We keep getting asked by farm-machinery dealers for a small battery quadcopter that sprays crops, for growers with terraces, orchard corners and plots too small or wet for a tractor. Plan on about 400 a year, all sold and repaired by those dealers. It carries 5 litres (call it 5 kg), and one battery has to spray out a full tank and bring the machine home. I want a treated strip at least 4.5 m wide from 1.5 m above the crop, and no dripping once the spray is off. Full power should lift at least one and a half times the loaded weight, because fields are gusty.

One person works it from the back of a pickup. So: 10 kg at most with the battery in and the tank dry, and packed for the road it stands within 600 x 600 mm and 650 mm high. Packing, unpacking and battery changes are done by hand, without tools, and the tank gets filled with the battery in place. It must run on the six-cell pack our dealers already stock and charge: 22.2 V, 12 Ah, 184 x 61 x 71 mm, 1.62 kg, on an anti-spark plug with 8 mm contacts. It'll come down hard now and then; 1 m/s onto flat ground with a full tank shouldn't bend anything. Spray drift and dust get everywhere, though people wipe it down rather than hose it. When somebody flies it into a post, a dealer should be able to change an arm without soldering.

We're a machining and assembly shop. We can't lay up composites ourselves, and at this volume we can only stand a handful of simple moulds.

---

**What a full tank asks of the frame**

I budget 7.2 kg dry with the battery, 12.2 kg full. The pieces as sized add up to an estimated 8.15 kg without cables and about 8.6 kg with them, so I work the loads at 13.6 kg: 133 N, or 33 N a rotor in hover. Landing at 1 m/s brings 13.6 × 1² / 2 = 6.8 J.

**Decisions**

1. **Propellers of 559 mm on an 1,100 mm diagonal.** Neighbouring shafts are 778 mm apart, which leaves 219 mm between tips. Loaded hover, still without the cables' weight, takes about 0.8 N m at 4,100 rpm, 343 W a shaft. Four of them at 79% efficiency draw about 78 A from 22.2 V. Spraying for 6.6 minutes then uses 8.6 Ah of the 12. With 450 mm propellers the power rises by 559/450, to 97 A and 10.7 Ah, with little left for the way home.

2. **Direct-drive motors.** Full power is 60 N a rotor and takes 1.5 N m at 5,600 rpm. The motor gives 1.0 N m lasting and 1.5 N m peak, so hover has a sixth in hand with the cables' weight, and full power has none. Each shaft runs in two 698 bearings, and its head takes the thrust from the bell. The blades are glass-filled nylon and swing on steel bushes, so they lie along the arm for transport.

3. **Arms that fold sideways by 135°.** Open, the machine is over 1.3 m wide at the tips. Folding the arms down would drive the nozzles into the ground: their tips are 318 mm out from the fold and 232 mm under it, so they swing on a radius of 394 mm, and the fold is only 374 mm up. Plug-in arms mean four loose pieces and four power plugs handled on every trip. Sideways, the motors' axes end up within a 409 mm square.

4. **A threaded sleeve over each fold.** Full thrust bends the joint with 60 N × 292 mm = 17.5 N m, about 490 N across its 36 mm collar. An over-centre latch is quicker, but takes that pull at one hook. An M38x1.5 sleeve pulls the faces together all round, and the 4 mm hinge pin under it only guides the fold. The pin is a coiled spring pin; its friction, an estimated 1.2 N m, keeps a folded arm where it is put. The price is about 11 turns a sleeve.

5. **Bought carbon tubes in a closed, milled hub.** The arms are 30 mm tubes with a 1 mm wall. At the hub's face full thrust gives 60 N × 438 mm = 26 N m, or 41 MPa. Two flat plates with the arms between them are lighter work, but leave the electronics open to drift. The hub is a 6061 box, 200 mm across, with a gasketed lid. Each arm lies in a bored seat with a clamp under it, and its power plug passes through the 20 mm hole behind the seat.

6. **Legs that carry the tank.** Each leg is one bent 18 x 1.5 mm 6061 tube, splayed 27°, with the feet on a 401 mm square. The tank hangs from collars on the legs, so in a landing its weight reaches the ground without passing through the hub. A leg yields at 240 MPa × 296 mm³ / 119 mm = 600 N. With its foot sliding it gives about 8 mm by then, so four legs take 4 × 600 × 0.008 / 2 = 9.6 J. The 7075 strap over the arm is then pulled with an estimated 5.4 kN. Its ears see an estimated 400 MPa against a yield of 500. An aluminium liner backs the carbon there.

7. **Battery between tank and hub.** On the lid it would block access to the electronics. Here it rides on a 2 mm 7075 plate that slides out sideways in two rails, held by a spring plunger. The filler is on the opposite side, 206 mm from the centre and clear of hub and propellers.

8. **Two nozzles under the front motors.** One 110° fan at 1.5 m covers 2 × 1.5 × tan 55° = 4.3 m, which is too narrow. Two fans 0.81 m apart cover 5.1 m. Two 110-01 tips pass 0.76 L/min at 2.8 bar and empty 5 L in 6.6 minutes. The diaphragm pump needs 0.045 N m at 2.8 bar, at an assumed 65% efficiency, and is rated at 0.08. Diaphragm check valves in the nozzle bodies stop drips.

9. **Compass on a mast.** Full power puts about 200 A through the board in the hub. A 148 mm rod on the filler side lifts the compass about 160 mm above it, and pins hold its heading. How far the current turns that heading is still to be calculated.

**Wires and hoses through a moving arm**

- Two 14 AWG wires and a signal lead run in one braid inside each arm to a potted 80 A controller under the motor. Folding takes 13 mm × 2.36 rad = 31 mm of the loom; it has 40 mm of slack.
- The motors' supply has no fuse or cut-out, since one that opened would drop the aircraft. Pulling the battery plug is the only hard stop.
- Pump, level switch and antenna plug in under the hub, so the tank comes off with the lid shut.
- A 12 mm hose feeds a tee. Two 8 mm hoses run on under the front arms and step down to 6 mm for the nozzles.

**Making 400 a year**

- Hub, lid, pods, saddles, collars and rails: milled 6061. Corners suit the cutter, and some holes are drilled in jigs.
- Fold halves and sleeves: turned 7075, the halves then milled. Motor bases and bells: turned and milled 6061.
- Pod covers, propeller plates, mast plate, battery plate and pump bracket: flat laser-cut sheet without bends. The battery plate's nose is then milled to a ramp.
- Tank: rotationally moulded HDPE, 2.5 mm wall, with blind pockets for brass inserts. Rails and bracket have 5.5 mm holes for M4 screws, to take up its shrinkage. The threaded necks are turned and spin-welded on.
- Blades and caps: small injection moulds. The blades are 3,200 a year. The caps are threaded afterwards, which keeps their moulds simple.
- Feet: compression-moulded rubber.
- Bought: carbon tubes cut and drilled, wound stators, magnet rings, bearings, controllers, avionics, pump, fittings, nozzles, seals and screws.

**Building it**

1. Build and balance the motors; build the propellers with paired blades.
2. Bond and rivet the fold halves to the tubes, bond in the liners, and fit pods, looms and covers.
3. Clamp the arms into the hub and strap on the legs.
4. Fit board and avionics, close the lid, fit the mast.
5. Fit sump, pump and rails to the tank; bolt it to the collars from below.
6. Slide in the battery, fit its lock, and run the hoses.
7. Test the motors without propellers, unplug the battery, then fit each propeller whole with four screws.

To change an arm, a dealer opens the lid, unplugs its power and signal leads, takes off their split grommet, and undoes the clamp, its locating screw and the leg's tank bolt. The arm slides out with its leg, which then moves to the new arm. On a front arm the hose comes out of its push-in fitting too, and its cable tie is cut.

**Check against the brief**

- 5 L: met; it stands 124 mm high in a 147 mm tank.
- One battery a tank: 8.6 Ah of 12 by calculation, about 9 with the cables' weight, if the tank stayed full. As it empties, spraying takes about 7 Ah with pump and avionics. At 80% discharge that leaves 2.6 Ah, over 3 minutes home at 41 A: met by calculation, to be tested.
- 4.5 m strip: not shown. By geometry the fans reach 5.1 m, but they thin out toward their edges; the width at full dose must come from the tips' spray pattern. Evenness to be tested.
- No drips: to be tested.
- Lift of 1.5: 240 N / 133 N = 1.8 by calculation. The motors are then at their peak torque, so this is to be tested.
- 10 kg dry: met by estimate at about 8.6 kg. My own 7.2 kg budget is missed and must be raised.
- Packed size: met, about 520 x 495 x 547 mm.
- No tools: met for the battery. Four sleeves of 11 turns are slow, and the preload a hand gives them needs checking against the thrust's 17.5 N m.
- Dealers' pack, and filling with it in place: met.
- 1 m/s landing: the legs stay elastic by calculation if the feet slide (7.9 J with the sinking weight, of 9.6). Feet that grip make them stiffer. Folds and arms also feel the motors' inertia. Both cases need a sum first, then a drop test decides.
- Drift and dust: with the battery plugged in, the hub is sealed but for a 2.5 mm port underneath. Unplugged, the plug's window is open; it needs a cap, which isn't in the model yet. Motors and pods are open for cooling, and the pods rely on potted controllers; to be tested.
- Arm change without soldering: met.
- Volume: open until the machine hours for 400 sets are added up.
- Moulds: six, and you have yet to say whether that is still a handful: one for the tank, two for blades, two for caps and one for the feet.

design.py (build123d, millimetres) builds the pieces and their assembly, and ends with product, the parts list, where each made piece names the folder of its shop programs. Its other words: bodies: what moves as one, the first standing still; joins: how the copies of a body hold; joints: a tree, each at 0 in the pose drawn; stops: copies that meet at the end of a range; cables: drawn only; order: each copy with the way it comes from, and how far; show: about six seconds of the product at work; carries: the load of its use; yearly: how many are made in a year; spec: the ratings, loads, sizes and flows of such a product; drives: what moves each axis; tools: tool points with their payload; balances: it walks, flies, swims or balances. Part 1 of 4:

FILE: design.py
"""Folding spray quadcopter with a 5 litre tank. Millimetres and degrees; +x is its front."""
import functools
import math

from build123d import *


# ---------------------------------------------------------------- layout
ROTOR_R = 550                                   # half the wheelbase
ARM_Z = 374                                     # arm axes above the floor
ARM_ANGLES = (45, 135, 225, 315)
NOZZLE_ARMS = (0, 3)
PROP_ANGLES = (95, 130, 143, 29)                # where the blades point, from +x
SPIN = (-1, 1, -1, 1)                           # 1: anticlockwise seen from above
TUBE_D, TUBE_WALL, SOCKET_DEPTH = 30, 1, 35
GLUE_GAP = 0.1                                  # on the diameter of every bonded tube seat
PITCH = {2.5: 0.45, 3: 0.5, 4: 0.7, 6: 1}
CLEAR = {2.5: 2.9, 3: 3.4, 4: 4.5}
LEAD_IN = 0.5
PEG_HOLE, SMALL_PEG_HOLE = 3.1, 2.6             # close fits for M3 and M2.5 pegs, bolts and rivets
WASHER_T, PLATE_T = 0.8, 2                      # ISO 7089 M4; the 7075 sheet
PIN_GRIP = 0.04                                 # spring pins are 0.2 to 0.3 over their holes when free, and drawn this much

# ---------------------------------------------------------------- hub, measured from the arm axes
HUB_W, HUB_SIDE, HUB_EDGE = 200, 116, 4
HUB_FACE = (HUB_W + HUB_SIDE) / 2 / math.sqrt(2)    # centre to the faces that take the arms
HUB_BOTTOM, HUB_FLOOR, HUB_TOP, HUB_WALL = -11, -9.5, 27, 2
HUB_CORNER = 6.5                                # inside corners
ARM_ROOT, ROOT_WALL = 77, 2                     # the tube's seat
PLUG_WAY, PLUG_WAY_Z = 20, 2                    # passes an XT60 plug, so an arm comes off with its wires
ROOT_STEPS = ((18.5, 11.5), (12.5, 17.5), (0, 22))  # top and half width of the block round each tube
PEG_X = 93                                      # screw that keeps the tube from turning
POST_TOP, POST_D, POST_AT = 21.5, 8.4, (HUB_FACE - 6.5, 27)
BOSS_TOP, BOSS_D = -4.5, 9                      # bosses on the floor
SPACER_R, SPACER_H = 43, 14
SPACERS = [(SPACER_R, 0), (0, SPACER_R), (-SPACER_R, 0), (0, -SPACER_R)]
BOARD_SCREWS = [(20, 88), (-20, 88)]
MAST_SCREWS = [(16, -88), (-16, -88)]
LEADS = [((34, -84), 270), ((-75, 27), 90), ((-88, 18), 150)]   # M8 sockets of antenna, pump and level switch, and the way their plugs point
LEAD_HOLE, LEAD_D, LEAD_PITCH, LEAD_L, LEAD_NUT, LEAD_DROP, LEAD_REACH = 8.2, 8, 0.5, 6, 2, 16, 18
STATIC_PORT = 2.5                               # the barometer's only opening and the hub's drain, in the lee under its middle
AERIAL_AT, AERIAL_HOLE = (-88, 37), 6.5
SMA_D, SMA_PITCH, SMA_L, SMA_NUT = 6.35, 0.706, 6, 1.8      # 1/4-36
LAMP_Z, LAMP_HOLE = 6, 8
WINDOW_W, WINDOW_H = 28, 15                     # passes the battery's plug
LIP_T, LIP_LAND, LIP_GRIP = 1, 4, 0.3           # seal round that plug
SEAM, GASKET_T, GASKET_W = 1, 1.5, 3.1          # the foam is squeezed by a third
LID_H, LID_SKIN, LID_RIM, LID_CHAMFER, LID_BOSS = 6, 1.2, 4.5, 3, 6.4
LID_Z = HUB_TOP + SEAM
LID_RIBS, LID_RIB_PITCH, LID_RIB_H = 4, 37, 3   # ribs each way under the skin, and as thick as it: no field spans over 30 skins
LID_RIB_Z = LID_H - LID_SKIN - LID_RIB_H
LID_THREAD, CLAMP_THREAD = 8.5, 8
CLAMP_X0, CLAMP_X1, CLAMP_W, CLAMP_T, CLAMP_EAR, CLAMP_GAP = 80, 111, 44, 2.5, 4, 0.5
CLAMP_SCREWS = [(x, y) for x in (85, 105) for y in (18, -18)]
CLAMP_UNDER = HUB_BOTTOM - CLAMP_GAP - CLAMP_EAR

# ---------------------------------------------------------------- electronics
BOARD_T, BOARD_HALF, BOARD_CUT, TONGUE_W, TONGUE_END = 1.6, 52, 38, 68, 96
BOARD_TOP = BOSS_TOP + BOARD_T
XT60_R, XT60_W, XT60_H, XT60_PITCH = 34, 15.6, 8.2, 7.2       # XT60PW-F: radius of its pins, body, pitch
ARM_WIRES = ((XT60_PITCH / 2, 0, 3.4), (-XT60_PITCH / 2, 0, 3.4), (0, -4.5, 2))     # plus, minus and pulses in an arm's root: y, z, diameter
MAIN_Y, MAIN_W, MAIN_H, MAIN_L = 70, 26, 13, 27               # the battery's socket, with 8 mm contacts
MAIN_PITCH, MAIN_LEG = 12.5, (12, 3)            # the slot for each contact's flat leg
MAIN_PLUS, MAIN_MINUS = -MAIN_PITCH / 2, MAIN_PITCH / 2       # x of its contacts: minus lies at the cut corners, as on the XT60s
PLUG_Z = BOARD_TOP + MAIN_H / 2
PUMP_PORT, PULSE_PORT, MODULE_PORT = (-38.5, 12), (42, 12), (42, -11)   # pins of the sockets on the board: JST VH for the pump, XH for the others
DECK_T, DECK_SIDE, DECK_POCKET, DECK_PLAY = 1.5, 74, 0.5, 0.2
DECK_Z = BOARD_TOP + SPACER_H
PAD_T = 1.5
CONTROLLER, MODULE, RECEIVER = (54, 39, 15), (28, 40, 11), (22, 34, 10)
MODULE_AT, RECEIVER_AT = (79, 4), (-78, -16)

# ---------------------------------------------------------------- mast
MAST_Y, MAST_D, MAST_L = -121, 5, 148
MAST_PLATE_W, MAST_PLATE_Y, MAST_PLATE_T = 54, (-136, -80), PLATE_T
FOOT_D, FOOT_BARREL, FOOT_H, FOOT_SEAT, FOOT_THREAD = 15, 22, 33, 15, 8
HEAD_D, HEAD_H, HEAD_SEAT, HEAD_FLANGE = 24, 12.5, 8, 2
MAST_PIN, MAST_PIN_L, MAST_PIN_IN, FOOT_PIN_R, FOOT_PIN_DEPTH = 2, 8, 4, 5, 6.2     # three pins and two screws keep the compass's heading
ANTENNA_SCREWS, ANTENNA_THREAD = [(9, 0), (-9, 0)], 5.5
ANTENNA_R, ANTENNA_RIM, ANTENNA_H = 33, 3.5, 13
HEAD_Z = ARM_Z + HUB_BOTTOM + FOOT_H - FOOT_SEAT + MAST_L - HEAD_SEAT
ANTENNA_Z = HEAD_Z + HEAD_H

# ---------------------------------------------------------------- arm fold, measured from its joint face
FOLD_R, FOLD_ANGLE = 258, 135
PIN_Y, PIN_D, PIN_L, KNUCKLE_R = 13, 4, 20, 4   # the hinge lies under the sleeve
KNUCKLE_BLEND, KNUCKLE_ROOM = 4.2, 7.2
TONGUE_T, FORK_GAP = 8, 8.2
WIRE_WAY, WIRE_EDGE = 2 * (PIN_Y - KNUCKLE_R), 0.8      # passes an XT60 plug, and runs flush into the round knuckles that the loom bends over
FOLD_OD, COLLAR_D, COLLAR_L = 33, 36, 9
COLLAR_CONE, NOSE_L, NOSE_DROP = 1.5, 2.2, 0.8  # the sleeve seats on a cone; that and the tongue's nose lead it back on
FOLD_THREAD, FOLD_PITCH, FOLD_THREAD_L = 38, 1.5, 16.5        # M38x1.5
FORK_SEAT, RIVET_X, RING_GROOVE = -18, -45, 5
FLUSH_XS, FLUSH_D, FLUSH_HEAD, FLUSH_SINK = (20, 34), 2.4, 4.6, 0.2     # countersunk rivets under the tongue, which the sleeve passes over
FORK_L, TONGUE_L = SOCKET_DEPTH - FORK_SEAT, COLLAR_L + SOCKET_DEPTH
SLEEVE_D, SLEEVE_X0, SLEEVE_X1 = 42, -23, 12
SLEEVE_THREAD = (-16, 4)
SLEEVE_TRAVEL = 42

# ---------------------------------------------------------------- pod, measured from the motor's axis on the arm's axis
POD_X0, POD_X1, POD_W, POD_END_R = -50, 36, 46, 12
POD_BOTTOM, POD_TOP, POD_WALL, POD_ROOF, COVER_T = -15, 18, 2, 2.5, PLATE_T
POD_MOUTH, POD_SOCKET_D = -81, 35
POD_SEAT = POD_MOUTH + SOCKET_DEPTH
POD_ROOM, POD_WIRE_WAY = POD_SEAT + 2, 20
POD_UNDERSIDE = POD_SOCKET_D / 2 - 0.1          # the socket's lowest line, behind its lug
RELIEF_L, RELIEF_W, RELIEF_DEPTH = 16, POD_SEAT - POD_X0, 2.5       # opens the box's underside where the tube's seat runs out of it; the cover shuts it
LUG_L, LUG_W, LUG_BOTTOM, LUG_SCREW_Z = 9, 12, -24, -20
SLIT_W, SLIT_SAW_R, SLIT_END = 1.2, 16, (-62, -29)
POD_PEG_X = -67
LOUVRE_XS, LOUVRE_ZS, LOUVRE = (-25, 0), (-8, -4, 0, 4, 8), (22, 2.5)
DRAINS, DRAIN_D = [(-41, 8), (-41, -8)], 3
COVER_SCREWS = [(x, y) for x in (-46, 19) for y in (19, -19)]
PHASE_X, PHASE_HOLE, COVER_THREAD = -24, 11, 5.5
PILOT_DEPTH, PILOT_BOSS, PILOT_BOSS_Z = 2.2, 26, 14.5               # the motor's blind seat, and the pad under it
WELL_D, WELL_FLOOR, WELL_CUP, WELL_BOTTOM = 16, 12.5, 19, 11.5      # a blind well in the roof shuts the shaft's end and its clip off from the wires
WELL_DRAIN, WELL_DRAIN_AT = 1.5, (0, -7.1)
PHASE_D, PHASE_TIE, TIE_MOUNT = 3.4, 2.5, (12.5, 12.5, 3.5)         # the motor's leads are tied side by side under the well
ESC_X, ESC, ESC_PAD = -11, (54, 28, 11), 0.5
BULLET_YS, BULLET_D, BULLET_L, BULLET_BOOT = (0, 7, -7), 4, 8, 5    # the motor's three plugs lie level, in the controller's outer end
BULLETS = [(ESC[0] / 2, y, ESC[2] / 2) for y in BULLET_YS]
INNER_TUBE_L = FOLD_R + FORK_SEAT - ARM_ROOT
OUTER_TUBE_X = FOLD_R + COLLAR_L
OUTER_TUBE_L = ROTOR_R + POD_SEAT - OUTER_TUBE_X

# ---------------------------------------------------------------- 6215 motor, measured from the pod's roof
MOTOR_D, BASE_H, PILOT_D, PILOT_H = 71, 7, 23, 2
MOTOR_SCREWS_R, SPOKE_W = 17.5, 8
STATOR_D, STATOR_BORE, STATOR_Z, STATOR_H, SLOTS, POLES = 62, 26, 12, 15, 24, 28
END_TURN, AIR_GAP = 3.5, 0.3
TOOTH_W, STATOR_YOKE = 2.4, 2
MAGNET_GAP, MAGNET_WEB = 2.4, 0.5               # between the magnets, and the band that joins them
BOSS_H, BEARING_D, BEARING_W, SHAFT_D = 29, 19, 6, 8          # 698 bearings
BEARING_SEAT = BEARING_D + 0.02                 # H7: the outer rings slip in, with retaining compound
BEARING_SPAN, SHIM_T = BOSS_H + PILOT_H - 2 * BEARING_W, 0.5
JOURNAL_D, BELL_PRESS_D = SHAFT_D + 0.004, SHAFT_D + 0.04     # ground: k5 in the bearings, pressed into the bell
RING_Z, RING_H, RING_WALL = 8, 24, 1.6          # the wall carries the magnets' flux
RING_BORE = MOTOR_D - 2 * RING_WALL
BELL_SPIGOT, BELL_RIM, BELL_H, BELL_FLAT, BELL_POCKET, BELL_RIBS = 3, 9, 13, 30, 7.6, 6
BELL_STEP_R, BELL_STEP = 24, 9.6                # the pockets are deeper under the crown
EXHAUSTS, EXHAUST_Z, EXHAUST_H, EXHAUST_CUTTER, EXHAUST_R = 12, 3.5, 4, 16, 39      # 420 mm2 of outlet in the bell's rim
SHAFT_HEAD, SHAFT_HEAD_H, SHAFT_END = 11, 2.5, -4.5
CLIP_GROOVE, CLIP_T = 6, 0.7                    # DIN 6799 6
CLIP_Z = -PILOT_H - SHIM_T - CLIP_T
PROP_SCREWS_R = 10

# ---------------------------------------------------------------- 22 x 7 inch folding propeller
PIVOT_R, YOKE_W, YOKE_H, YOKE_T, YOKE_DISC, YOKE_SINK = 23, 16, 7, 4, 28, 3.2
TOP_PLATE_T, NUT_T = PLATE_T, 2                 # a thin M4 nut jams each pivot screw against the yoke
BLADE_LEAD, BLADE_LAG = 142, 110.5              # a blade swings forward until it meets the plate, and back until it meets the yoke
ROOT_T, ROOT_W, ROOT_L = 6, 24, 6               # 1400 N at full speed: 48 MPa at the eye, under half of what the nylon bears wet
BUSH_D, BUSH_BORE, EYE_D = 8, 4.1, 8.2
FRICTION_CORD, FRICTION_GAP = 2, 1.6            # an O-ring, squeezed by a fifth, presses the washers on the root: about 0.1 N m
BUSH_L = ROOT_T + 2 * SHIM_T + FRICTION_GAP
BLADE_Z = YOKE_H + SHIM_T + ROOT_T / 2
TOP_PLATE_Z = YOKE_H + BUSH_L
# From the pivot: station, leading edge, chord, angle, thickness, edge land, camber in %, rise
BLADE_ROWS = ((ROOT_L, ROOT_W / 2, ROOT_W, 0, ROOT_T, ROOT_T, 0, 0), (12, 12, 24.2, 2, 5.6, 4.4, 0, 0), (20, 12.5, 28, 9, 4.9, 2.1, 2, 0.2),
              (32, 14.5, 38, 16, 4.2, 1, 4, 0.5), (48, 17, 48, 18, 3.9, 1, 5, 1), (70, 18, 50, 16, 3.7, 1, 5, 1.4),
              (100, 17, 47, 13, 3.4, 1, 5, 1.9), (135, 15, 41, 10.5, 3, 1, 5, 2.6), (170, 12.5, 35, 8.5, 2.6, 1, 4.5, 3.6),
              (205, 9.5, 28, 7, 2.1, 1, 4, 5), (232, 6, 21, 6.5, 1.7, 1, 4, 6.5), (248, 2, 14.5, 6, 1.4, 1, 3, 7.6),
              (256.5, -2.5, 8, 6, 1.2, 1, 2, 8.3))
SHANK_END = 4                                   # the row at which the shank has become aerofoil

# ---------------------------------------------------------------- legs
LEG_R, LEG_D, LEG_WALL = 165, 18, 1.5           # a leg yields at 600 N with its foot sliding
LEG_TOP, LEG_KNEE_Z, LEG_SPLAY, LEG_BEND_R = -19, 237, 27, 72
SADDLE_D, SADDLE_BOTTOM, SADDLE_BLOCK, LEG_BOLT_Z = 22, -47, -17, -40
SADDLE_FLAT, SADDLE_FLAT_TOP = 10.3, -35        # seats for the bolt's head and nut
# 600 N at a sliding foot pulls the strap with 5.4 kN: 400 MPa at its ears' roots, where 7075 yields at 500; its two screws, set to 2 N m, yield at 7.9 kN
STRAP_W, STRAP_T, STRAP_HALF, STRAP_EAR, STRAP_ROOT, STRAP_GAP = 11, 3, 24.5, 8, 1.6, 0.5
STRAP_SCREW, STRAP_SCREW_Y = 4, 20.5
LINER_D, LINER_BORE, LINER_L = TUBE_D - 2 * TUBE_WALL - GLUE_GAP, 25, 36        # bonded in the arm under each saddle
LEG_PIN, LEG_PIN_L = 3, 6                       # one places the saddle on its arm, one the collar on its leg
SHOE_D, SHOE_L, SHOE_SOLE, SHOE_EDGE = 22, 32, 4, 3
SPLAY = math.radians(LEG_SPLAY)
SHOE_LIFT = (SHOE_D / 2 - SHOE_EDGE) * math.sin(SPLAY) + SHOE_EDGE * (1 - math.cos(SPLAY))
LEG_UPRIGHT = ARM_Z + LEG_TOP - LEG_KNEE_Z
LEG_SLANT = (LEG_KNEE_Z - SHOE_LIFT) / math.cos(SPLAY) - SHOE_SOLE
HANGER_D, HANGER_H, HANGER_REACH, HANGER_LUG, HANGER_EAR, HANGER_SCREW_X = 24, 8, 22, 9, 3, -15

# ---------------------------------------------------------------- tank, measured from the middle of its flat bottom
TANK_Z, TANK_WALL, TANK_EDGE, TANK_BLEND = 113, 2.5, 8, 2
TANK_X, TANK_Y, TANK_H, TANK_CREASE = 95, 128, 147, 59      # 5 litres stand 124 high; the room above is air
FLAT_X, FLAT_Y = 46, 70
CHEEK_SIDE = [(56, 8), (130, 85), (130, 123), (85, 134)]
CHEEK_PLAN = [(140, -35), (140, 35), (0, 70), (-140, 35), (-140, -35), (0, -70)]
FILLER_Y, SNOUT_D, SNOUT_TOP = -206, 72, 144
SNOUT_SIDE = [(-100, SNOUT_TOP), (-100, 78), (-190, 98), (-250, 124), (-250, SNOUT_TOP)]
NECK_D, NECK_PITCH, NECK_H, NECK_BORE = 60, 3, 16, 52       # M60x3
NECK_PILOT, NECK_PILOT_H, NECK_HOLE, NECK_THROAT = 56, 2.6, 50, 47
NECK_MELT = 0.2                                 # the spigot is this tight, and melts into its hole
FILLER_TOP, SUMP_Y, SUMP_BOTTOM = SNOUT_TOP + NECK_H, -22, -NECK_H
EAR_W, EAR_BOTTOM, EAR_TOP = 23, 132, 149
EAR_SPACER, EAR_PIN, EAR_HOLE = 6, 6, 7         # the bolt clamps a spacer, not the plastic
EAR_AT = (LEG_R - HANGER_REACH) / math.sqrt(2)
EARS = [(EAR_AT, EAR_AT), (-EAR_AT, EAR_AT), (-EAR_AT, -EAR_AT), (EAR_AT, -EAR_AT)]
RIDGE_X, RIDGE_Y, RIDGE_L, RIDGE_W, RIDGE_TOP = 63, 31, 172, 34, 154      # two ridges carry the rails
PUMP_Y, NICHE_W, NICHE_TOP = 108, 54, 62
INSERT_D, INSERT_L, INSERT_POCKET = 5.6, 8, 10  # the pocket for a 6.3 knurl
INSERT_HEAD, INSERT_HEAD_H = 8, 0.8             # flush with the tank: rails and bracket are clamped on the heads, not on the plastic
RAIL_Y, RAIL_FEET = 36, 70
RAIL_SCREWS = [(x, RAIL_Y + y) for x in (RIDGE_X, -RIDGE_X) for y in (RAIL_FEET, -RAIL_FEET)]
BRACKET_SCREWS = [(x, y) for x in (20, -20) for y in (22, 58)]
CAP_D, CAP_H, CAP_T, CAP_RIBS, CAP_SEAL, CAP_SEAL_T = 67, 18, 2.5, 12, 1.6, 2
CAP_THREAD, CAP_BORE, CAP_SEAL_D = 11, 56.6, 57
CROWN_SINK, VALVE_STEM, VALVE_VENT, VALVE_VENT_R = 2, 2.5, 1.5, 3.5     # air inlet of the filler cap
OUTLET_AT, OUTLET_D, OUTLET_PITCH, OUTLET_BOSS = (-9, -9), 13.16, 1.337, 18.5      # G1/4
OUTLET_OUT, OUTLET_IN = 8.5, 2                  # the boss takes the elbow's stud from below and the strainer's from above
SWITCH_AT, SWITCH_D, SWITCH_OUT, SWITCH_IN = (4, 11), 8, 3.5, 2
STRAINER_STUD, SWITCH_THREAD, SWITCH_NUT = 6, 13, 4
SUMP_BOSSES = ((OUTLET_AT, OUTLET_D, OUTLET_PITCH, OUTLET_BOSS, OUTLET_OUT, OUTLET_IN), (SWITCH_AT, SWITCH_D, 1.25, SWITCH_D + 5, SWITCH_OUT, SWITCH_IN))
SUMP_Z = TANK_Z + SUMP_BOTTOM - CAP_SEAL - CAP_T
ELBOW_DROP, ELBOW_HEX, ELBOW_REACH, ELBOW_STUB, ELBOW_ANGLE = 18, 5, 25, 6.5, 196

# ---------------------------------------------------------------- pump and spray line
BRACKET_T, BRACKET_W, BRACKET_Y0, PUMP_HOLE = 2.5, 52, 15, 41
BRACKET_HOLE = 5.5                              # under washers: takes up 1.5 of the tank's shrinkage between two inserts
PUMP_PAD, PUMP_SPACER, PUMP_SPACER_D = 2, 1.6, 7      # the spacers limit the rubber's squeeze
PUMP_W, PUMP_CAN, PUMP_CAN_H, PUMP_BOLT = 50, 40, 52, 19.5
PUMP_THROW = 0.8                                # 0.65 mL a turn: 3.5 L/min at 5400 rpm
PUMP_FLANGE, PUMP_HEAD, PUMP_SWITCH, PUMP_SEAMS, PUMP_RIBS = 8, (-11, -33), (30, 12), (-15, -28), (-9, 0, 9)
PUMP_SEAM, PUMP_HEAD_SCREW = 0.6, 20
PUMP_SCREWS = [(x, y) for x in (PUMP_BOLT, -PUMP_BOLT) for y in (PUMP_BOLT, -PUMP_BOLT)]
PUMP_Z = TANK_Z - BRACKET_T - PUMP_SPACER
PORT_Y, PORT_Z, PORT_REACH = -8, -19, 38
TEE_AT, TEE_RUN, TEE_BRANCH, TEE_DIP = (92, 40, 328), 20, 20, 25
HOSE_Z, HOSE_CLIP_R, REDUCER_R, REDUCER_Z, REDUCER_L = -30, 348, 463, -32, 34
MAIN_HOSE, DROP_HOSE, HOSE_GRIP = 12, 6, 10     # outside diameters, and how far a hose goes into its fitting
HOSE_BORES, HOSE_SQUEEZE = {12: 8, 6: 4}, 0.4
SUCTION_WAY = [(-147, -42, 69), (-178, 20, 76), (-152, 84, 85)]
DELIVERY_WAY = [(118, 74, 116), (146, 46, 172), (150, 42, 245)]
HOSE_CLIP_W, HOSE_CLIP_STEM, HOSE_CLIP_SLIT, HOSE_CLIP_SCREW_Z, HOSE_D = 8, 12, 2, -21, 8
DROP_X, DROP_D, DROP_L, DROP_SOCKET_D, DROP_SOCKET_L, DROP_SEAT = 26, 18, 137, 23, 36, 13
DROP_WALL, DROP_SCREW_Y, DROP_THREAD, DROP_PEG = 1, 8, 7.5, 14
DROP_PORT_Z, DROP_PASSAGE, DROP_BEND_R, DROP_BEND_X = -6.5, 11, 15, 4.5     # the hose bends down inside the socket and runs on to the nozzle
GUARD_D, GUARD_L, GUARD_SEAT = 8.5, 31, 3.5
TIE_Z, TIE_W, TIE_T = -28, 3.6, 1
TIE_SLANT, TIE_DROP = 30, 1                     # the tie passes over the hose inboard of the saddle, and under it where it sags outboard
DROP_Z = POD_BOTTOM - COVER_T
NOZZLE_Z = DROP_Z - DROP_SEAT - DROP_L
VALVE_Z, NOZZLE_CAP_Z, NOZZLE_TIP_Z, NOZZLE_PEG_DEPTH, NOZZLE_SPIGOT = -15, -37, -65, 6.6, 30
NOZZLE_ANGLES = (180, 0)                        # the valves face each other, and the fans spread across the line of flight
TIP_D, TIP_FLATS = 11, 8

# ---------------------------------------------------------------- battery and its slide
RAIL_X, RAIL_L, RAIL_W, RAIL_UNDER, RAIL_H, RAIL_FOOT, RAIL_FOOT_T = 86, 176, 13, 5, 11.3, 28, 2.5
RAIL_HOLE = 5.5                                 # the rails are set to the plate, which takes up the tank's shrinkage
GROOVE_Z, GROOVE_H, GROOVE_DEPTH, GROOVE_L = 7, 2.3, 10, 160     # the lower lip runs on as a shelf that the plate is laid on
RAMP_ANGLE, SHELF_RAMP, TRAY_LAND = 30, 1.5, 0.3                # ramps on the shelves and on the plate's nose, which lifts the lock
RAMP_RUN = 1 / math.tan(math.radians(RAMP_ANGLE))
LOCK_PAD, LOCK_PAD_TOP, LOCK_D, LOCK_PITCH, LOCK_PIN, LOCK_LIFT = 16, 16, 6, 0.75, 3, 4
LOCK_X, LOCK_CLEAR = RAIL_X - 8, 0.2
RAIL_Z = TANK_Z + RIDGE_TOP
TRAY_T, TRAY_PLAY, TRAY_EAR, TRAY_TAPER = 2, 0.3, 20, (3, 12)
TRAY_W = 2 * (RAIL_X - RAIL_W + GROOVE_DEPTH - TRAY_PLAY)
TRAY_Z = RAIL_Z + GROOVE_Z
VENT_W, VENT_L, VENT_PITCH, VENT_ROWS, VENT_XS = 4, 13, 19, 9, (-69, -60, -51, -42, 42, 51, 60, 69)
TRAY_WINDOW = 50                                # one in each row of vents, under the battery
BATTERY, BATTERY_Y = (61, 184, 71), 32          # a 6S 12 Ah pack
BELT_W, BELT_T, BELT_YS = 20, 1.2, (-52, 44)
BELT_SLOTS = [(s * (BATTERY[0] + BELT_T) / 2, y) for s in (1, -1) for y in BELT_YS]
BELT_SLOT = (3, BELT_W + 4)
BATTERY_Z = TRAY_Z + TRAY_T
BATTERY_TRAVEL, PLUG_PULL = 200, 15
MAIN_LEAD_D, MAIN_LEAD_Z = 6, BATTERY_Z + 46    # the leads leave the pack low enough to bend on 4 diameters with the plug pulled
ALARM_AT, BALANCE_PLUG = (-5, 170, 205), (21, 7, 15)
BALANCE_CAP_AT, BALANCE_CAP = (15, 192, 175), (12, 7, 20)

UP = (Align.CENTER, Align.CENTER, Align.MIN)
DOWN = (Align.CENTER, Align.CENTER, Align.MAX)
X, Y, Z = Vector(1, 0, 0), Vector(0, 1, 0), Vector(0, 0, 1)


# ---------------------------------------------------------------- features that many pieces share
def facing(at, way):
    return Plane(tuple(at), z_dir=way).location


def level(points, z):
    return [(x, y, z) for x, y in points]


def ring_of(radius, count, first=0):
    return [(radius * math.cos(a), radius * math.sin(a)) for a in (math.radians(first + 360 * k / count) for k in range(count))]


def on_arms(points):
    """Points given along one arm, repeated on all four."""
    return [tuple(Vector(x, y).rotate(Axis.Z, a))[:2] for a in ARM_ANGLES for x, y in points]


def rod(points, way, d, length, mode=Mode.ADD):
    with Locations(*[facing(p, way) for p in points]):
        Cylinder(d / 2, length, align=UP, mode=mode)


def drill(points, way, d, depth):
    rod(points, way, d, depth, Mode.SUBTRACT)


def tap(points, way, d, depth):
    """Blind threads, with the tap drill's hole under them."""
    drill(points, way, d, depth)
    drill(points, way, d - PITCH[d], depth + 2 * PITCH[d])


def lead_in(points, way, d, size=LEAD_IN):
    with Locations(*[facing(p, way) for p in points]):
        Cone(d / 2 + size, d / 2, size, align=UP, mode=Mode.SUBTRACT)


def ramp(edge, way, drop, length):
    """Slopes a top edge that runs along X down to the point edge; way is the side of y on which the piece ends."""
    y, z = edge
    with BuildSketch(Plane.YZ) as wedge:
        Polygon((y, z), (y, z + drop), (y - way * drop * RAMP_RUN, z + drop), align=None)
    extrude(wedge.sketch, length, both=True, mode=Mode.SUBTRACT)


def turn(profile, axis=Axis.Z, mode=Mode.ADD):
    """Revolves (radius, length) points about the X or Z axis."""
    with BuildSketch(Plane.XZ if axis == Axis.Z else Plane.YX) as section:
        Polygon(*profile, align=None)
    revolve(section.sketch, axis, mode=mode)


def lathe_section(outside, inside):
    """Closes a turned piece's outer and inner contours, which both run the same way."""
    return [*outside, *reversed(inside)]


def eased(sketch, radius):
    """What a cutter of this radius reaches of a pocket."""
    with BuildSketch() as pocket:
        add(sketch)
        offset(amount=-radius, kind=Kind.ARC)
        offset(amount=radius, kind=Kind.ARC)
    return pocket.sketch


def blend(sketch_builder, radius, where):
    fillet([v for v in sketch_builder.vertices() if where(v)], radius)


def make_tube(d, wall, length, holes=()):
    """Along X from the origin. holes: (x, way, diameter), through one wall."""
    with BuildPart() as tube:
        with BuildSketch(Plane.YZ):
            Circle(d / 2)
            Circle(d / 2 - wall, mode=Mode.SUBTRACT)
        extrude(amount=length)
        for x, way, size in holes:
            drill([(x, 0, 0)], way, size, d)
    return tube.part


# ---------------------------------------------------------------- hub
LID_SCREWS = on_arms([POST_AT, (POST_AT[0], -POST_AT[1])])
FLOOR_BOSSES = SPACERS + BOARD_SCREWS + MAST_SCREWS


def octagon(inset, radius):
    half = HUB_W / 2 - inset
    with BuildSketch() as plan:
        Rectangle(2 * half, 2 * half)
        chamfer(plan.vertices(), 2 * half - (HUB_FACE - inset) * math.sqrt(2))
        fillet(plan.vertices(), radius)
    return plan.sketch


def hub_pockets():
    """The hub's room, floor by floor from the top: (floor, outline)."""
    with BuildSketch() as room:
        add(octagon(HUB_WALL, HUB_CORNER))
        floors = [(POST_TOP, room.sketch)]
        with Locations(*LID_SCREWS):
            Circle(POST_D / 2, mode=Mode.SUBTRACT)
        for top, half in ROOT_STEPS:
            floors.append((top, eased(room.sketch, HUB_CORNER)))
            with PolarLocations(ARM_ROOT - ROOT_WALL + 25, 4, ARM_ANGLES[0]):
                RectangleRounded(50, 2 * half, 2, mode=Mode.SUBTRACT)
        floors.append((BOSS_TOP, eased(room.sketch, HUB_CORNER)))
        with Locations(*BOARD_SCREWS, *MAST_SCREWS):
            Circle(BOSS_D / 2, mode=Mode.SUBTRACT)
        with Locations(*[(x, y + math.copysign(BOSS_D, y)) for x, y in BOARD_SCREWS + MAST_SCREWS]):
            Rectangle(BOSS_D, 2 * BOSS_D, mode=Mode.SUBTRACT)
    with BuildSketch() as lowest:
        add(eased(room.sketch, HUB_CORNER))
        with Locations(*SPACERS):
            Circle(BOSS_D / 2, mode=Mode.SUBTRACT)
    return [*floors, (HUB_FLOOR, lowest.sketch)]


def make_hub():
    with BuildPart() as hub:
        extrude(Pos(0, 0, HUB_BOTTOM) * octagon(0, HUB_EDGE), HUB_TOP - HUB_BOTTOM)
        top = HUB_TOP
        for floor, outline in hub_pockets():
            extrude(Pos(0, 0, floor) * outline, top - floor, dir=Z, mode=Mode.SUBTRACT)
            top = floor
        # Arm seats: they break through the underside, where the clamps bear on the tubes
        for angle in ARM_ANGLES:
            out = X.rotate(Axis.Z, angle)
            drill([out * ARM_ROOT], out, TUBE_D + GLUE_GAP, SOCKET_DEPTH + 1)
            lead_in([out * HUB_FACE], -out, TUBE_D + GLUE_GAP)
            drill([out * ARM_ROOT + Z * PLUG_WAY_Z], -out, PLUG_WAY, ROOT_WALL + 1)
        drill(level(on_arms([(PEG_X, 0)]), 0), Z, 3, HUB_TOP)
        tap(level(on_arms(CLAMP_SCREWS), HUB_BOTTOM), Z, 3, CLAMP_THREAD)
        drill(level(LID_SCREWS, HUB_BOTTOM), Z, CLEAR[3], POST_TOP - HUB_BOTTOM)
        drill(level(FLOOR_BOSSES, HUB_BOTTOM), Z, 3, BOSS_TOP - HUB_BOTTOM)
        drill(level([at for at, _ in LEADS], HUB_BOTTOM), Z, LEAD_HOLE, 3)
        drill([(0, 0, HUB_BOTTOM)], Z, STATIC_PORT, 3)
        drill(level([AERIAL_AT], HUB_BOTTOM), Z, AERIAL_HOLE, 3)
        drill([(-HUB_W / 2, 0, LAMP_Z)], X, LAMP_HOLE, HUB_WALL + 1)
        with BuildSketch(Plane.XZ.offset(-HUB_W / 2)):
            with Locations((0, PLUG_Z)):
                RectangleRounded(WINDOW_W, WINDOW_H, 2.5)
        extrude(amount=HUB_WALL + 1, mode=Mode.SUBTRACT)
    return hub.part


def make_lid():
    """Origin: middle of the seam's upper side. Its bosses seat on the hub's posts and so limit the gasket's squeeze."""
    with BuildSketch() as room:
        add(octagon(LID_RIM, HUB_CORNER))
        with Locations(*LID_SCREWS):
            Circle(LID_BOSS / 2, mode=Mode.SUBTRACT)
    with BuildSketch() as fields:
        add(room.sketch)
        with GridLocations(LID_RIB_PITCH, 0, LID_RIBS, 1):
            Rectangle(LID_SKIN, HUB_W, mode=Mode.SUBTRACT)
        with GridLocations(0, LID_RIB_PITCH, 1, LID_RIBS):
            Rectangle(HUB_W, LID_SKIN, mode=Mode.SUBTRACT)
    with BuildPart() as lid:
        extrude(octagon(0, HUB_EDGE), LID_H)
        chamfer(lid.edges().group_by(Axis.Z)[-1], LID_CHAMFER)
        extrude(eased(room.sketch, HUB_CORNER), LID_RIB_Z, dir=Z, mode=Mode.SUBTRACT)
        extrude(Pos(0, 0, LID_RIB_Z) * eased(fields.sketch, HUB_CORNER), LID_RIB_H, dir=Z, mode=Mode.SUBTRACT)
        rod(level(LID_SCREWS, 0), -Z, LID_BOSS, LID_Z - POST_TOP)
        tap(level(LID_SCREWS, POST_TOP - LID_Z), Z, 3, LID_THREAD)
    return lid.part


def make_lid_gasket():
    with BuildPart() as gasket:
        with BuildSketch():
            add(octagon(0.1, HUB_EDGE))
            add(octagon(0.1 + GASKET_W, HUB_EDGE), mode=Mode.SUBTRACT)
        extrude(amount=GASKET_T)
    return gasket.part


def plug_section(width, high):
    """The keyed section of a power plug: two corners on the minus side are cut off."""
    with BuildSketch() as section:
        Rectangle(width, high)
        chamfer(section.vertices().group_by(Axis.X)[0], high / 3.5)
    return section.sketch


def make_plug_seal():
    """Stuck over the hub's window; its lip wipes the battery plug."""
    with BuildPart() as seal:
        with BuildSketch():
            RectangleRounded(WINDOW_W + 2 * LIP_LAND, WINDOW_H + 2 * LIP_LAND, 4)
            add(plug_section(MAIN_W - 2 * LIP_GRIP, MAIN_H - 2 * LIP_GRIP), mode=Mode.SUBTRACT)
        extrude(amount=LIP_T)
    return seal.part


def make_arm_clamp():
    """Origin: on the arm's axis, at its inner end."""
    with BuildPart() as clamp:
        with BuildSketch(Plane.YZ) as section:
            Circle(TUBE_D / 2 + CLAMP_T)
            with Locations((0, CLAMP_UNDER + CLAMP_EAR)):
                Rectangle(CLAMP_W, 2 * TUBE_D, align=(Align.CENTER, Align.MIN), mode=Mode.SUBTRACT)
                Rectangle(CLAMP_W, CLAMP_EAR, align=(Align.CENTER, Align.MAX))
            blend(section, 5, lambda v: abs(v.Y - CLAMP_UNDER) < 0.01 and abs(v.X) < TUBE_D / 2)
            Circle(TUBE_D / 2, mode=Mode.SUBTRACT)
        extrude(amount=CLAMP_X1 - CLAMP_X0)
        drill([(x - CLAMP_X0, y, CLAMP_UNDER) for x, y in CLAMP_SCREWS], Z, CLEAR[3], CLAMP_EAR)
    return clamp.part


def board_outline():
    near, half = BOARD_HALF - BOARD_CUT + 6, TONGUE_W / 2
    side = [(near, -BOARD_HALF), (BOARD_HALF, -near), (BOARD_HALF, near), (half, BOARD_HALF + near - half), (half, TONGUE_END)]
    return mirrored(side)


def mirrored(half):
    return [*half, *[(-u, v) for u, v in reversed(half)]]


def make_power_board():
    """Shares the battery's current out to the four arms, and drives the pump."""
    with BuildPart() as board:
        with BuildSketch() as plan:
            Polygon(*board_outline(), align=None)
            fillet(plan.vertices(), 2)
            with Locations(*SPACERS, *BOARD_SCREWS):
                Circle(1.6, mode=Mode.SUBTRACT)
            with Locations(*[(side * MAIN_PITCH / 2, MAIN_Y) for side in (1, -1)]):
                SlotOverall(*MAIN_LEG, rotation=90, mode=Mode.SUBTRACT)
        extrude(amount=BOARD_T)
        drill(level(on_arms([(XT60_R, side * XT60_PITCH / 2) for side in (1, -1)]), 0), Z, 2.7, BOARD_T)
    return board.part


def make_avionics_plate():
    # An insulating deck over the power board; its pocket squares the flight controller's pad
    with BuildPart() as plate:
        with BuildSketch():
            RectangleRounded(DECK_SIDE, DECK_SIDE, 7, rotation=45)
            with Locations(*SPACERS):
                Circle(CLEAR[3] / 2, mode=Mode.SUBTRACT)
        extrude(amount=DECK_T)
        with BuildSketch(Plane.XY.offset(DECK_T)):
            RectangleRounded(CONTROLLER[0] + 2 * DECK_PLAY, CONTROLLER[1] + 2 * DECK_PLAY, 2 + DECK_PLAY)
        extrude(amount=-DECK_POCKET, mode=Mode.SUBTRACT)
    return plate.part


# ---------------------------------------------------------------- mast
MAST_WINDOWS, MAST_WINDOW = [(17, -118), (-17, -118)], (22, 9)


def make_mast_plate():
    """Origin: on its underside, under the hub's centre."""
    with BuildPart() as plate:
        with BuildSketch():
            with Locations((0, sum(MAST_PLATE_Y) / 2)):
                RectangleRounded(MAST_PLATE_W, MAST_PLATE_Y[1] - MAST_PLATE_Y[0], 6)
            with Locations(*MAST_WINDOWS):
                SlotOverall(*MAST_WINDOW, rotation=90, mode=Mode.SUBTRACT)
        extrude(amount=MAST_PLATE_T)
        drill(level(MAST_SCREWS, 0), Z, CLEAR[3], MAST_PLATE_T)
        drill([(0, MAST_Y, 0)], Z, CLEAR[4], MAST_PLATE_T)
        drill([(0, MAST_Y + FOOT_PIN_R, 0)], Z, MAST_PIN + 0.2, MAST_PLATE_T)
    return plate.part


MAST_FOOT_OUTSIDE = [(FOOT_D / 2 - 0.5, 0), (FOOT_D / 2, 0.5), (FOOT_D / 2, FOOT_BARREL), (MAST_D / 2 + 1.5, FOOT_H)]
MAST_HEAD_OUTSIDE = [(MAST_D / 2 + 1, 0), (MAST_D / 2 + 2, HEAD_SEAT - 1), (MAST_D / 2 + 3.5, HEAD_H - HEAD_FLANGE), (HEAD_D / 2, HEAD_H - HEAD_FLANGE), (HEAD_D / 2, HEAD_H)]
FOOT_PIN_Z, HEAD_PIN_Z, ROD_PIN_ZS = FOOT_H - FOOT_SEAT + MAST_PIN_IN, HEAD_SEAT - MAST_PIN_IN, (MAST_PIN_IN, MAST_L - MAST_PIN_IN)


def make_mast_foot():
    with BuildPart() as foot:
        turn([(0, 0), *MAST_FOOT_OUTSIDE, (0, FOOT_H)])
        tap([(0, 0, 0)], Z, 4, FOOT_THREAD)
        drill([(0, 0, FOOT_H)], -Z, MAST_D + GLUE_GAP, FOOT_SEAT)
        drill([(-FOOT_D, 0, FOOT_PIN_Z)], X, MAST_PIN, 2 * FOOT_D)
        drill([(0, FOOT_PIN_R, 0)], Z, MAST_PIN, FOOT_PIN_DEPTH)
    return foot.part


def make_mast_rod():
    with BuildPart() as mast:
        Cylinder(MAST_D / 2, MAST_L, align=UP)
        drill([(-MAST_D, 0, z) for z in ROD_PIN_ZS], X, MAST_PIN, 2 * MAST_D)
    return mast.part


def make_mast_head():
    with BuildPart() as head:
        turn([(0, 0), *MAST_HEAD_OUTSIDE, (0, HEAD_H)])
        drill([(0, 0, 0)], Z, MAST_D + GLUE_GAP, HEAD_SEAT)
        drill([(-HEAD_D, 0, HEAD_PIN_Z)], X, MAST_PIN, 2 * HEAD_D)
        drill(level(ANTENNA_SCREWS, HEAD_H), -Z, CLEAR[2.5], HEAD_FLANGE)
    return head.part


# ---------------------------------------------------------------- arms
FLUSH_HOLE, FLUSH_Z = FLUSH_D + 0.1, FLUSH_SINK - FOLD_OD / 2
FLUSH_CONE = (FLUSH_HEAD - FLUSH_HOLE) / 2 / math.tan(math.radians(60))
INNER_TUBE_HOLES = [*[(x - ARM_ROOT, Z, PEG_HOLE) for x in (PEG_X, FOLD_R + RIVET_X)], (LEG_R - ARM_ROOT, -Z, PEG_HOLE)]
OUTER_TUBE_HOLES = [*[(x - COLLAR_L, -Z, FLUSH_HOLE) for x in FLUSH_XS], *[(ROTOR_R + POD_PEG_X - OUTER_TUBE_X, way, SMALL_PEG_HOLE) for way in (Y, -Y)]]


def make_inner_tube():
    """Its holes are drilled in one setting, and so clock the fold and the leg to the hub."""
    return make_tube(TUBE_D, TUBE_WALL, INNER_TUBE_L, INNER_TUBE_HOLES)


def make_outer_tube():
    """Its holes are drilled in one setting, and so stand the motor's axis parallel to the hinge."""
    return make_tube(TUBE_D, TUBE_WALL, OUTER_TUBE_L, OUTER_TUBE_HOLES)


LINER_OUTSIDE = [(LINER_D / 2 - 0.4, LINER_L / 2), (LINER_D / 2, LINER_L / 2 - 0.4), (LINER_D / 2, 0.4 - LINER_L / 2), (LINER_D / 2 - 0.4, -LINER_L / 2)]
LINER_INSIDE = [(LINER_BORE / 2 + 0.6, LINER_L / 2), (LINER_BORE / 2, LINER_L / 2 - 0.6), (LINER_BORE / 2, 0.6 - LINER_L / 2), (LINER_BORE / 2 + 0.6, -LINER_L / 2)]


def make_arm_liner():
    """Origin: where the leg's axis meets the arm's. It backs the carbon wall against saddle and strap, and keeps the saddle's pin off the loom."""
    with BuildPart() as liner:
        turn(lathe_section(LINER_OUTSIDE, LINER_INSIDE), Axis.X)
        drill([(0, 0, 0)], -Z, PEG_HOLE, LINER_D)
    return liner.part


SEAT_R, TUBE_BORE_R = (TUBE_D + GLUE_GAP) / 2, TUBE_D / 2 - TUBE_WALL
GROOVE_X = -FOLD_THREAD_L - RING_GROOVE
FORK_OUTSIDE = [(FOLD_OD / 2 - 0.4, -FORK_L), (FOLD_OD / 2, 0.4 - FORK_L), (FOLD_OD / 2, GROOVE_X - 1.5), (COLLAR_D / 2, GROOVE_X - 1.5),
                (COLLAR_D / 2, GROOVE_X), (FOLD_OD / 2, GROOVE_X), (FOLD_OD / 2, -FOLD_THREAD_L), (FOLD_THREAD / 2, -FOLD_THREAD_L),
                (FOLD_THREAD / 2, -1), (COLLAR_D / 2, 0), (COLLAR_D / 2, KNUCKLE_R)]
FORK_INSIDE = [(SEAT_R + 0.4, -FORK_L), (SEAT_R, 0.4 - FORK_L), (SEAT_R, FORK_SEAT), (TUBE_BORE_R, FORK_SEAT), (TUBE_BORE_R, -COLLAR_L),
               (WIRE_WAY / 2 + WIRE_EDGE, -COLLAR_L), (WIRE_WAY / 2, WIRE_EDGE - COLLAR_L), (WIRE_WAY / 2, KNUCKLE_R)]
TONGUE_OUTSIDE = [(FOLD_OD / 2 - NOSE_DROP, TONGUE_L), (FOLD_OD / 2, TONGUE_L - NOSE_L), (FOLD_OD / 2, COLLAR_L + COLLAR_CONE), (COLLAR_D / 2, COLLAR_L),
                  (COLLAR_D / 2, -KNUCKLE_R)]
TONGUE_INSIDE = [(SEAT_R + 0.3, TONGUE_L), (SEAT_R, TONGUE_L - 0.3), (SEAT_R, COLLAR_L), (WIRE_WAY / 2 + WIRE_EDGE, COLLAR_L), (WIRE_WAY / 2, COLLAR_L - WIRE_EDGE),
                 (WIRE_WAY / 2, -KNUCKLE_R)]
MOUTH_R = FOLD_THREAD / 2 + 0.1
SLEEVE_OUTSIDE = [(SLEEVE_D / 2 - 1, SLEEVE_X0), (SLEEVE_D / 2, SLEEVE_X0 + 1), (SLEEVE_D / 2, SLEEVE_X1 - 1.5), (SLEEVE_D / 2 - 1.5, SLEEVE_X1)]
SLEEVE_INSIDE = [(MOUTH_R + 0.4, SLEEVE_X0), (MOUTH_R, SLEEVE_X0 + 1), (MOUTH_R, SLEEVE_THREAD[0]), (FOLD_THREAD / 2, SLEEVE_THREAD[0]),
                 (FOLD_THREAD / 2, SLEEVE_THREAD[1]), (MOUTH_R, SLEEVE_THREAD[1]), (MOUTH_R, COLLAR_L), (COLLAR_D / 2, COLLAR_L),
                 (FOLD_OD / 2 + 0.1, COLLAR_L + COLLAR_CONE - 0.1), (FOLD_OD / 2 + 0.1, SLEEVE_X1)]
TONGUE_RELIEF = 4.5


def fold_scrap(side):
    """What comes off a fold half, seen along the pin; side is the way that its tube runs. The two slanted flats meet at the fold's end."""
    far = 40
    with BuildSketch() as scrap:
        with Locations((0, PIN_Y)):
            Polygon((0, 0), (side * far, far * math.tan(math.radians(90 - FOLD_ANGLE / 2))), (side * far, far), (-side * far, far),
                    (-side * far, -far), (0, -far), align=None)
            Circle(KNUCKLE_R, mode=Mode.SUBTRACT)
        blend(scrap, KNUCKLE_BLEND, lambda v: 0 < side * v.X < KNUCKLE_R and v.Y > PIN_Y)
    return scrap.sketch


def ease_tongue_mouth():
    """Bevels the wire way's mouth in the joint face, up to the reliefs beside the knuckle."""
    with BuildPart(mode=Mode.PRIVATE) as bevel:
        with Locations(facing((0, 0, 0), X)):
            Cone(WIRE_WAY / 2 + WIRE_EDGE, WIRE_WAY / 2, WIRE_EDGE, align=UP)
        split(bisect_by=Plane.XZ.offset(-TONGUE_RELIEF), keep=Keep.TOP)
    add(bevel.part, mode=Mode.SUBTRACT)


def make_fold_fork():
    with BuildPart() as fork:
        turn(lathe_section(FORK_OUTSIDE, FORK_INSIDE), Axis.X)
        extrude(fold_scrap(-1), FOLD_THREAD, both=True, mode=Mode.SUBTRACT)
        with Locations((-KNUCKLE_ROOM, 0, 0)):
            Box(FOLD_THREAD, FOLD_THREAD, FORK_GAP, align=(Align.MIN, Align.MIN, Align.CENTER), mode=Mode.SUBTRACT)
        lead_in([(0, 0, 0)], -X, WIRE_WAY, WIRE_EDGE)
        drill([(0, PIN_Y, -FOLD_THREAD)], Z, PIN_D, 2 * FOLD_THREAD)
        drill([(RIVET_X, 0, 0)], Z, PEG_HOLE, FOLD_OD)
    return fork.part

def make_fold_tongue():
    with BuildPart() as tongue:
        turn(lathe_section(TONGUE_OUTSIDE, TONGUE_INSIDE), Axis.X)
        extrude(fold_scrap(1), COLLAR_D, both=True, mode=Mode.SUBTRACT)
        with Locations(*[(KNUCKLE_ROOM, TONGUE_RELIEF, s * (TONGUE_T + COLLAR_D) / 2) for s in (1, -1)]):
            Box(COLLAR_D, COLLAR_D, COLLAR_D, align=(Align.MAX, Align.MIN, Align.CENTER), mode=Mode.SUBTRACT)
        # A flat land leads the loom from the bore onto the knuckle
        with Locations((KNUCKLE_ROOM, WIRE_WAY / 2, 0)):
            Box(KNUCKLE_ROOM, WIRE_WAY / 2 - TONGUE_RELIEF, TONGUE_T, align=(Align.MAX, Align.MAX, Align.CENTER), mode=Mode.SUBTRACT)
        ease_tongue_mouth()
        drill([(0, PIN_Y, -COLLAR_D)], Z, PIN_D, 2 * COLLAR_D)
        drill([(x, 0, 0) for x in FLUSH_XS], -Z, FLUSH_HOLE, FOLD_OD)
        with Locations(*[(x, 0, FLUSH_Z - FLUSH_CONE) for x in FLUSH_XS]):
            Cone(FLUSH_HEAD - FLUSH_HOLE / 2, FLUSH_HOLE / 2, 2 * FLUSH_CONE, align=UP, mode=Mode.SUBTRACT)
    return tongue.part


def make_fold_sleeve():
    """Knurled nut that pulls the tongue's collar against the fork."""
    with BuildPart() as sleeve:
        turn(lathe_section(SLEEVE_OUTSIDE, SLEEVE_INSIDE), Axis.X)
    return sleeve.part


MOTOR_SCREWS = ring_of(MOTOR_SCREWS_R, 4, 45)
DROP_SCREWS = [(DROP_X, DROP_SCREW_Y), (DROP_X, -DROP_SCREW_Y)]
LUG_SCREW_X = POD_MOUTH + LUG_L / 2
RELIEF_X = POD_X0 + RELIEF_W / 2
LOUVRES = [(x, z) for x in LOUVRE_XS for z in LOUVRE_ZS]
POD_PEGS = [(POD_PEG_X, s * POD_SOCKET_D / 2, 0) for s in (1, -1)]


def pod_plan(inset=0, x0=POD_X0, radius=1):
    with BuildSketch() as plan:
        with Locations((x0, 0)):
            Rectangle(POD_X1 - inset - x0, POD_W - 2 * inset, align=(Align.MIN, Align.CENTER))
        blend(plan, POD_END_R - inset, lambda v: v.X > 0)
        blend(plan, radius, lambda v: v.X < x0 + 0.01)
    return plan.sketch


POD_FLOORS = ((WELL_BOTTOM, 0), (PILOT_BOSS_Z, WELL_CUP), (POD_TOP - POD_ROOF, PILOT_BOSS))     # of its room, and the boss that stands on each


def pod_room(boss):
    """The cutter passes round the well's cup; the wider pad above that runs out into both walls."""
    with BuildSketch() as room:
        add(pod_plan(POD_WALL, POD_ROOM))
        with Locations(*COVER_SCREWS):
            Circle(3.2, mode=Mode.SUBTRACT)
        if boss:
            Circle(boss / 2, mode=Mode.SUBTRACT)
        if boss == PILOT_BOSS:
            Rectangle(POD_WALL, POD_W, mode=Mode.SUBTRACT)
    return eased(room.sketch, 5.2)


def make_pod():
    with BuildPart() as pod:
        # Tube socket with its clamping lug
        with BuildSketch(Plane.YZ.offset(POD_MOUTH)) as socket:
            Circle(POD_SOCKET_D / 2)
            Rectangle(LUG_W, -LUG_BOTTOM, align=(Align.CENTER, Align.MAX))
            blend(socket, 5.2, lambda v: LUG_BOTTOM + 1 < v.Y < -1)
        extrude(amount=POD_X0 - POD_MOUTH)
        with Locations((POD_MOUTH + LUG_L, 0, -POD_UNDERSIDE)):
            Box(POD_W, POD_W, POD_W, align=(Align.MIN, Align.CENTER, Align.MAX), mode=Mode.SUBTRACT)
        # Box for the speed controller, open underneath
        extrude(Pos(0, 0, POD_BOTTOM) * pod_plan(), POD_TOP - POD_BOTTOM, dir=Z)
        below = POD_BOTTOM
        for floor, boss in POD_FLOORS:
            extrude(Pos(0, 0, below) * pod_room(boss), floor - below, dir=Z, mode=Mode.SUBTRACT)
            below = floor
        drill([(POD_MOUTH, 0, 0)], X, TUBE_D + GLUE_GAP, SOCKET_DEPTH)
        lead_in([(POD_MOUTH, 0, 0)], X, TUBE_D + GLUE_GAP)
        drill([(POD_SEAT, 0, 0)], X, POD_WIRE_WAY, POD_ROOM - POD_SEAT + 1)
        with BuildSketch(Plane.XY.offset(POD_BOTTOM)):
            with Locations((RELIEF_X, 0)):
                SlotOverall(RELIEF_L, RELIEF_W, rotation=90)
        extrude(amount=RELIEF_DEPTH, mode=Mode.SUBTRACT)
        # Motor seat, and the drained well, which is too narrow for the shaft's clip to leave its groove
        drill([(0, 0, POD_TOP)], -Z, PILOT_D + 0.1, PILOT_DEPTH)
        lead_in([(0, 0, POD_TOP)], -Z, PILOT_D + 0.1)
        drill([(0, 0, POD_TOP)], -Z, WELL_D, POD_TOP - WELL_FLOOR)
        drill([(*WELL_DRAIN_AT, WELL_FLOOR)], -Z, WELL_DRAIN, WELL_FLOOR - WELL_BOTTOM)
        drill([(PHASE_X, 0, POD_TOP)], -Z, PHASE_HOLE, POD_ROOF)
        drill(level(MOTOR_SCREWS, POD_TOP), -Z, CLEAR[4], POD_ROOF)
        tap(level(COVER_SCREWS, POD_BOTTOM), Z, 2.5, COVER_THREAD)
        # Cooling slots through both sides
        with BuildSketch(Plane.XZ):
            with Locations(*LOUVRES):
                SlotOverall(*LOUVRE)
        extrude(amount=POD_W, both=True, mode=Mode.SUBTRACT)
        for side in (1, -1):
            drill([(LUG_SCREW_X, side * LUG_W / 2, LUG_SCREW_Z)], side * Y, 6, POD_W)
        drill([(POD_PEG_X, -POD_W, 0)], Y, 2.5, 2 * POD_W)
        # Sawn slit, and the screw that shuts it
        with BuildSketch(Plane.XZ):
            with Locations((SLIT_END[0] - LUG_W, SLIT_END[1])):
                SlotCenterToCenter(2 * LUG_W, 2 * SLIT_SAW_R)
        extrude(amount=SLIT_W / 2, both=True, mode=Mode.SUBTRACT)
        drill([(LUG_SCREW_X, 0, LUG_SCREW_Z)], Y, CLEAR[3], LUG_W)
        drill([(LUG_SCREW_X, 0, LUG_SCREW_Z)], -Y, 3, LUG_W)
    return pod.part


def make_pod_cover():
    """The two holes near its end take a drop socket; the two at the tube's end drain the pod."""
    with BuildPart() as cover:
        with BuildSketch():
            add(pod_plan(0, POD_X0 + 0.3))
            with Locations(*COVER_SCREWS):
                Circle(CLEAR[2.5] / 2, mode=Mode.SUBTRACT)
            with Locations(*DROP_SCREWS):
                Circle(CLEAR[3] / 2, mode=Mode.SUBTRACT)
            with Locations(*DRAINS):
                Circle(DRAIN_D / 2, mode=Mode.SUBTRACT)
        extrude(amount=COVER_T)
    return cover.part


# ---------------------------------------------------------------- motor
BASE_LOWER = [(PILOT_D / 2 - 0.4, -PILOT_H), (PILOT_D / 2, 0.4 - PILOT_H), (PILOT_D / 2, 0), (MOTOR_D / 2 - 2, 0), (MOTOR_D / 2, 2), (MOTOR_D / 2, BASE_H)]
BASE_UPPER = [(STATOR_BORE / 2 - 0.5, BOSS_H), (STATOR_BORE / 2 - 0.02, BOSS_H - 0.5), (STATOR_BORE / 2 - 0.02, STATOR_Z), (STATOR_BORE / 2 + 1.5, STATOR_Z),
              (STATOR_BORE / 2 + 1.5, BASE_H)]
BASE_WEB_R = BEARING_D / 2 - 1
BASE_INSIDE = [(BEARING_SEAT / 2 + 0.3, -PILOT_H), (BEARING_SEAT / 2, 0.3 - PILOT_H), (BEARING_SEAT / 2, BEARING_W - PILOT_H), (BASE_WEB_R, BEARING_W - PILOT_H),
               (BASE_WEB_R, BOSS_H - BEARING_W), (BEARING_SEAT / 2, BOSS_H - BEARING_W), (BEARING_SEAT / 2, BOSS_H - 0.3), (BEARING_SEAT / 2 + 0.3, BOSS_H)]
BELL_SEAT_R = RING_BORE / 2 - 0.02
BELL_ROOM_R = BELL_SEAT_R - 1.3
BELL_LOWER = [(BELL_SEAT_R - 0.4, 0), (BELL_SEAT_R, 0.4), (BELL_SEAT_R, BELL_SPIGOT), (MOTOR_D / 2, BELL_SPIGOT), (MOTOR_D / 2, BELL_RIM - 0.5)]
BELL_UPPER = [(BELL_FLAT / 2, BELL_H), (MOTOR_D / 2 - 0.6, BELL_RIM), (MOTOR_D / 2, BELL_RIM - 0.5)]
SHAFT_TOP = BOSS_H + BELL_H
SHAFT_OUTSIDE = [(JOURNAL_D / 2 - 0.4, SHAFT_END), (JOURNAL_D / 2, SHAFT_END + 0.4), (JOURNAL_D / 2, CLIP_Z - 0.05), (CLIP_GROOVE / 2, CLIP_Z - 0.05),
                 (CLIP_GROOVE / 2, CLIP_Z + CLIP_T), (JOURNAL_D / 2, CLIP_Z + CLIP_T), (JOURNAL_D / 2, BOSS_H), (BELL_PRESS_D / 2, BOSS_H + 1),
                 (BELL_PRESS_D / 2, SHAFT_TOP), (SHAFT_HEAD / 2 - 0.03, SHAFT_TOP), (SHAFT_HEAD / 2 - 0.03, SHAFT_TOP + SHAFT_HEAD_H - 0.4),
                 (SHAFT_HEAD / 2 - 0.4, SHAFT_TOP + SHAFT_HEAD_H)]
PROP_SCREWS = ring_of(PROP_SCREWS_R, 4, 45)


def sectors(inner, outer, count, rib, first, radius):
    """Pockets between evenly spaced ribs."""
    with BuildSketch() as pockets:
        Circle(outer)
        Circle(inner, mode=Mode.SUBTRACT)
        with PolarLocations(outer, count, first):
            Rectangle(2 * outer, rib, mode=Mode.SUBTRACT)
        fillet(pockets.vertices(), radius)
    return pockets.sketch


def make_motor_base():
    with BuildPart() as base:
        turn(lathe_section([*BASE_LOWER, *reversed(BASE_UPPER)], BASE_INSIDE))
        extrude(sectors(STATOR_BORE / 2 + 2, MOTOR_D / 2 - 2.5, 4, SPOKE_W, 45, 3.2), BASE_H, dir=Z, mode=Mode.SUBTRACT)
        drill(level(MOTOR_SCREWS, 0), Z, 4, BASE_H)
    return base.part


def make_motor_bell():
    """Its ribs draw air up through base and windings and throw it out of the rim; its nose rests on the upper bearing's inner ring."""
    with BuildPart() as bell:
        turn([(SHAFT_D / 2, 0), *BELL_LOWER, *reversed(BELL_UPPER[:-1]), (SHAFT_D / 2, BELL_H)])
        with Locations((0, 0, EXHAUST_Z)):
            with PolarLocations(EXHAUST_R, EXHAUSTS, 180 / EXHAUSTS):
                Cylinder(EXHAUST_CUTTER / 2, EXHAUST_H, align=UP, mode=Mode.SUBTRACT)
        with BuildSketch():
            Circle(BELL_ROOM_R)
            Circle(SHAFT_HEAD / 2, mode=Mode.SUBTRACT)
        extrude(amount=BELL_SPIGOT, mode=Mode.SUBTRACT)
        for outer, depth in ((BELL_ROOM_R, BELL_POCKET), (BELL_STEP_R, BELL_STEP)):
            extrude(sectors(PROP_SCREWS_R + 3.5, outer, BELL_RIBS, 1.6, 30, 3.2), depth, dir=Z, mode=Mode.SUBTRACT)
        drill(level(PROP_SCREWS, 0), Z, 3, BELL_H)
    return bell.part


def make_rotor_ring():
    with BuildPart() as ring:
        turn([(RING_BORE / 2, 0), (MOTOR_D / 2, 0), (MOTOR_D / 2, RING_H), (RING_BORE / 2, RING_H)])
    return ring.part


def make_motor_shaft():
    """Its head takes the thrust from the bell and centres the propeller."""
    with BuildPart() as shaft:
        turn([(0, SHAFT_END), *SHAFT_OUTSIDE, (0, SHAFT_TOP + SHAFT_HEAD_H)])
    return shaft.part
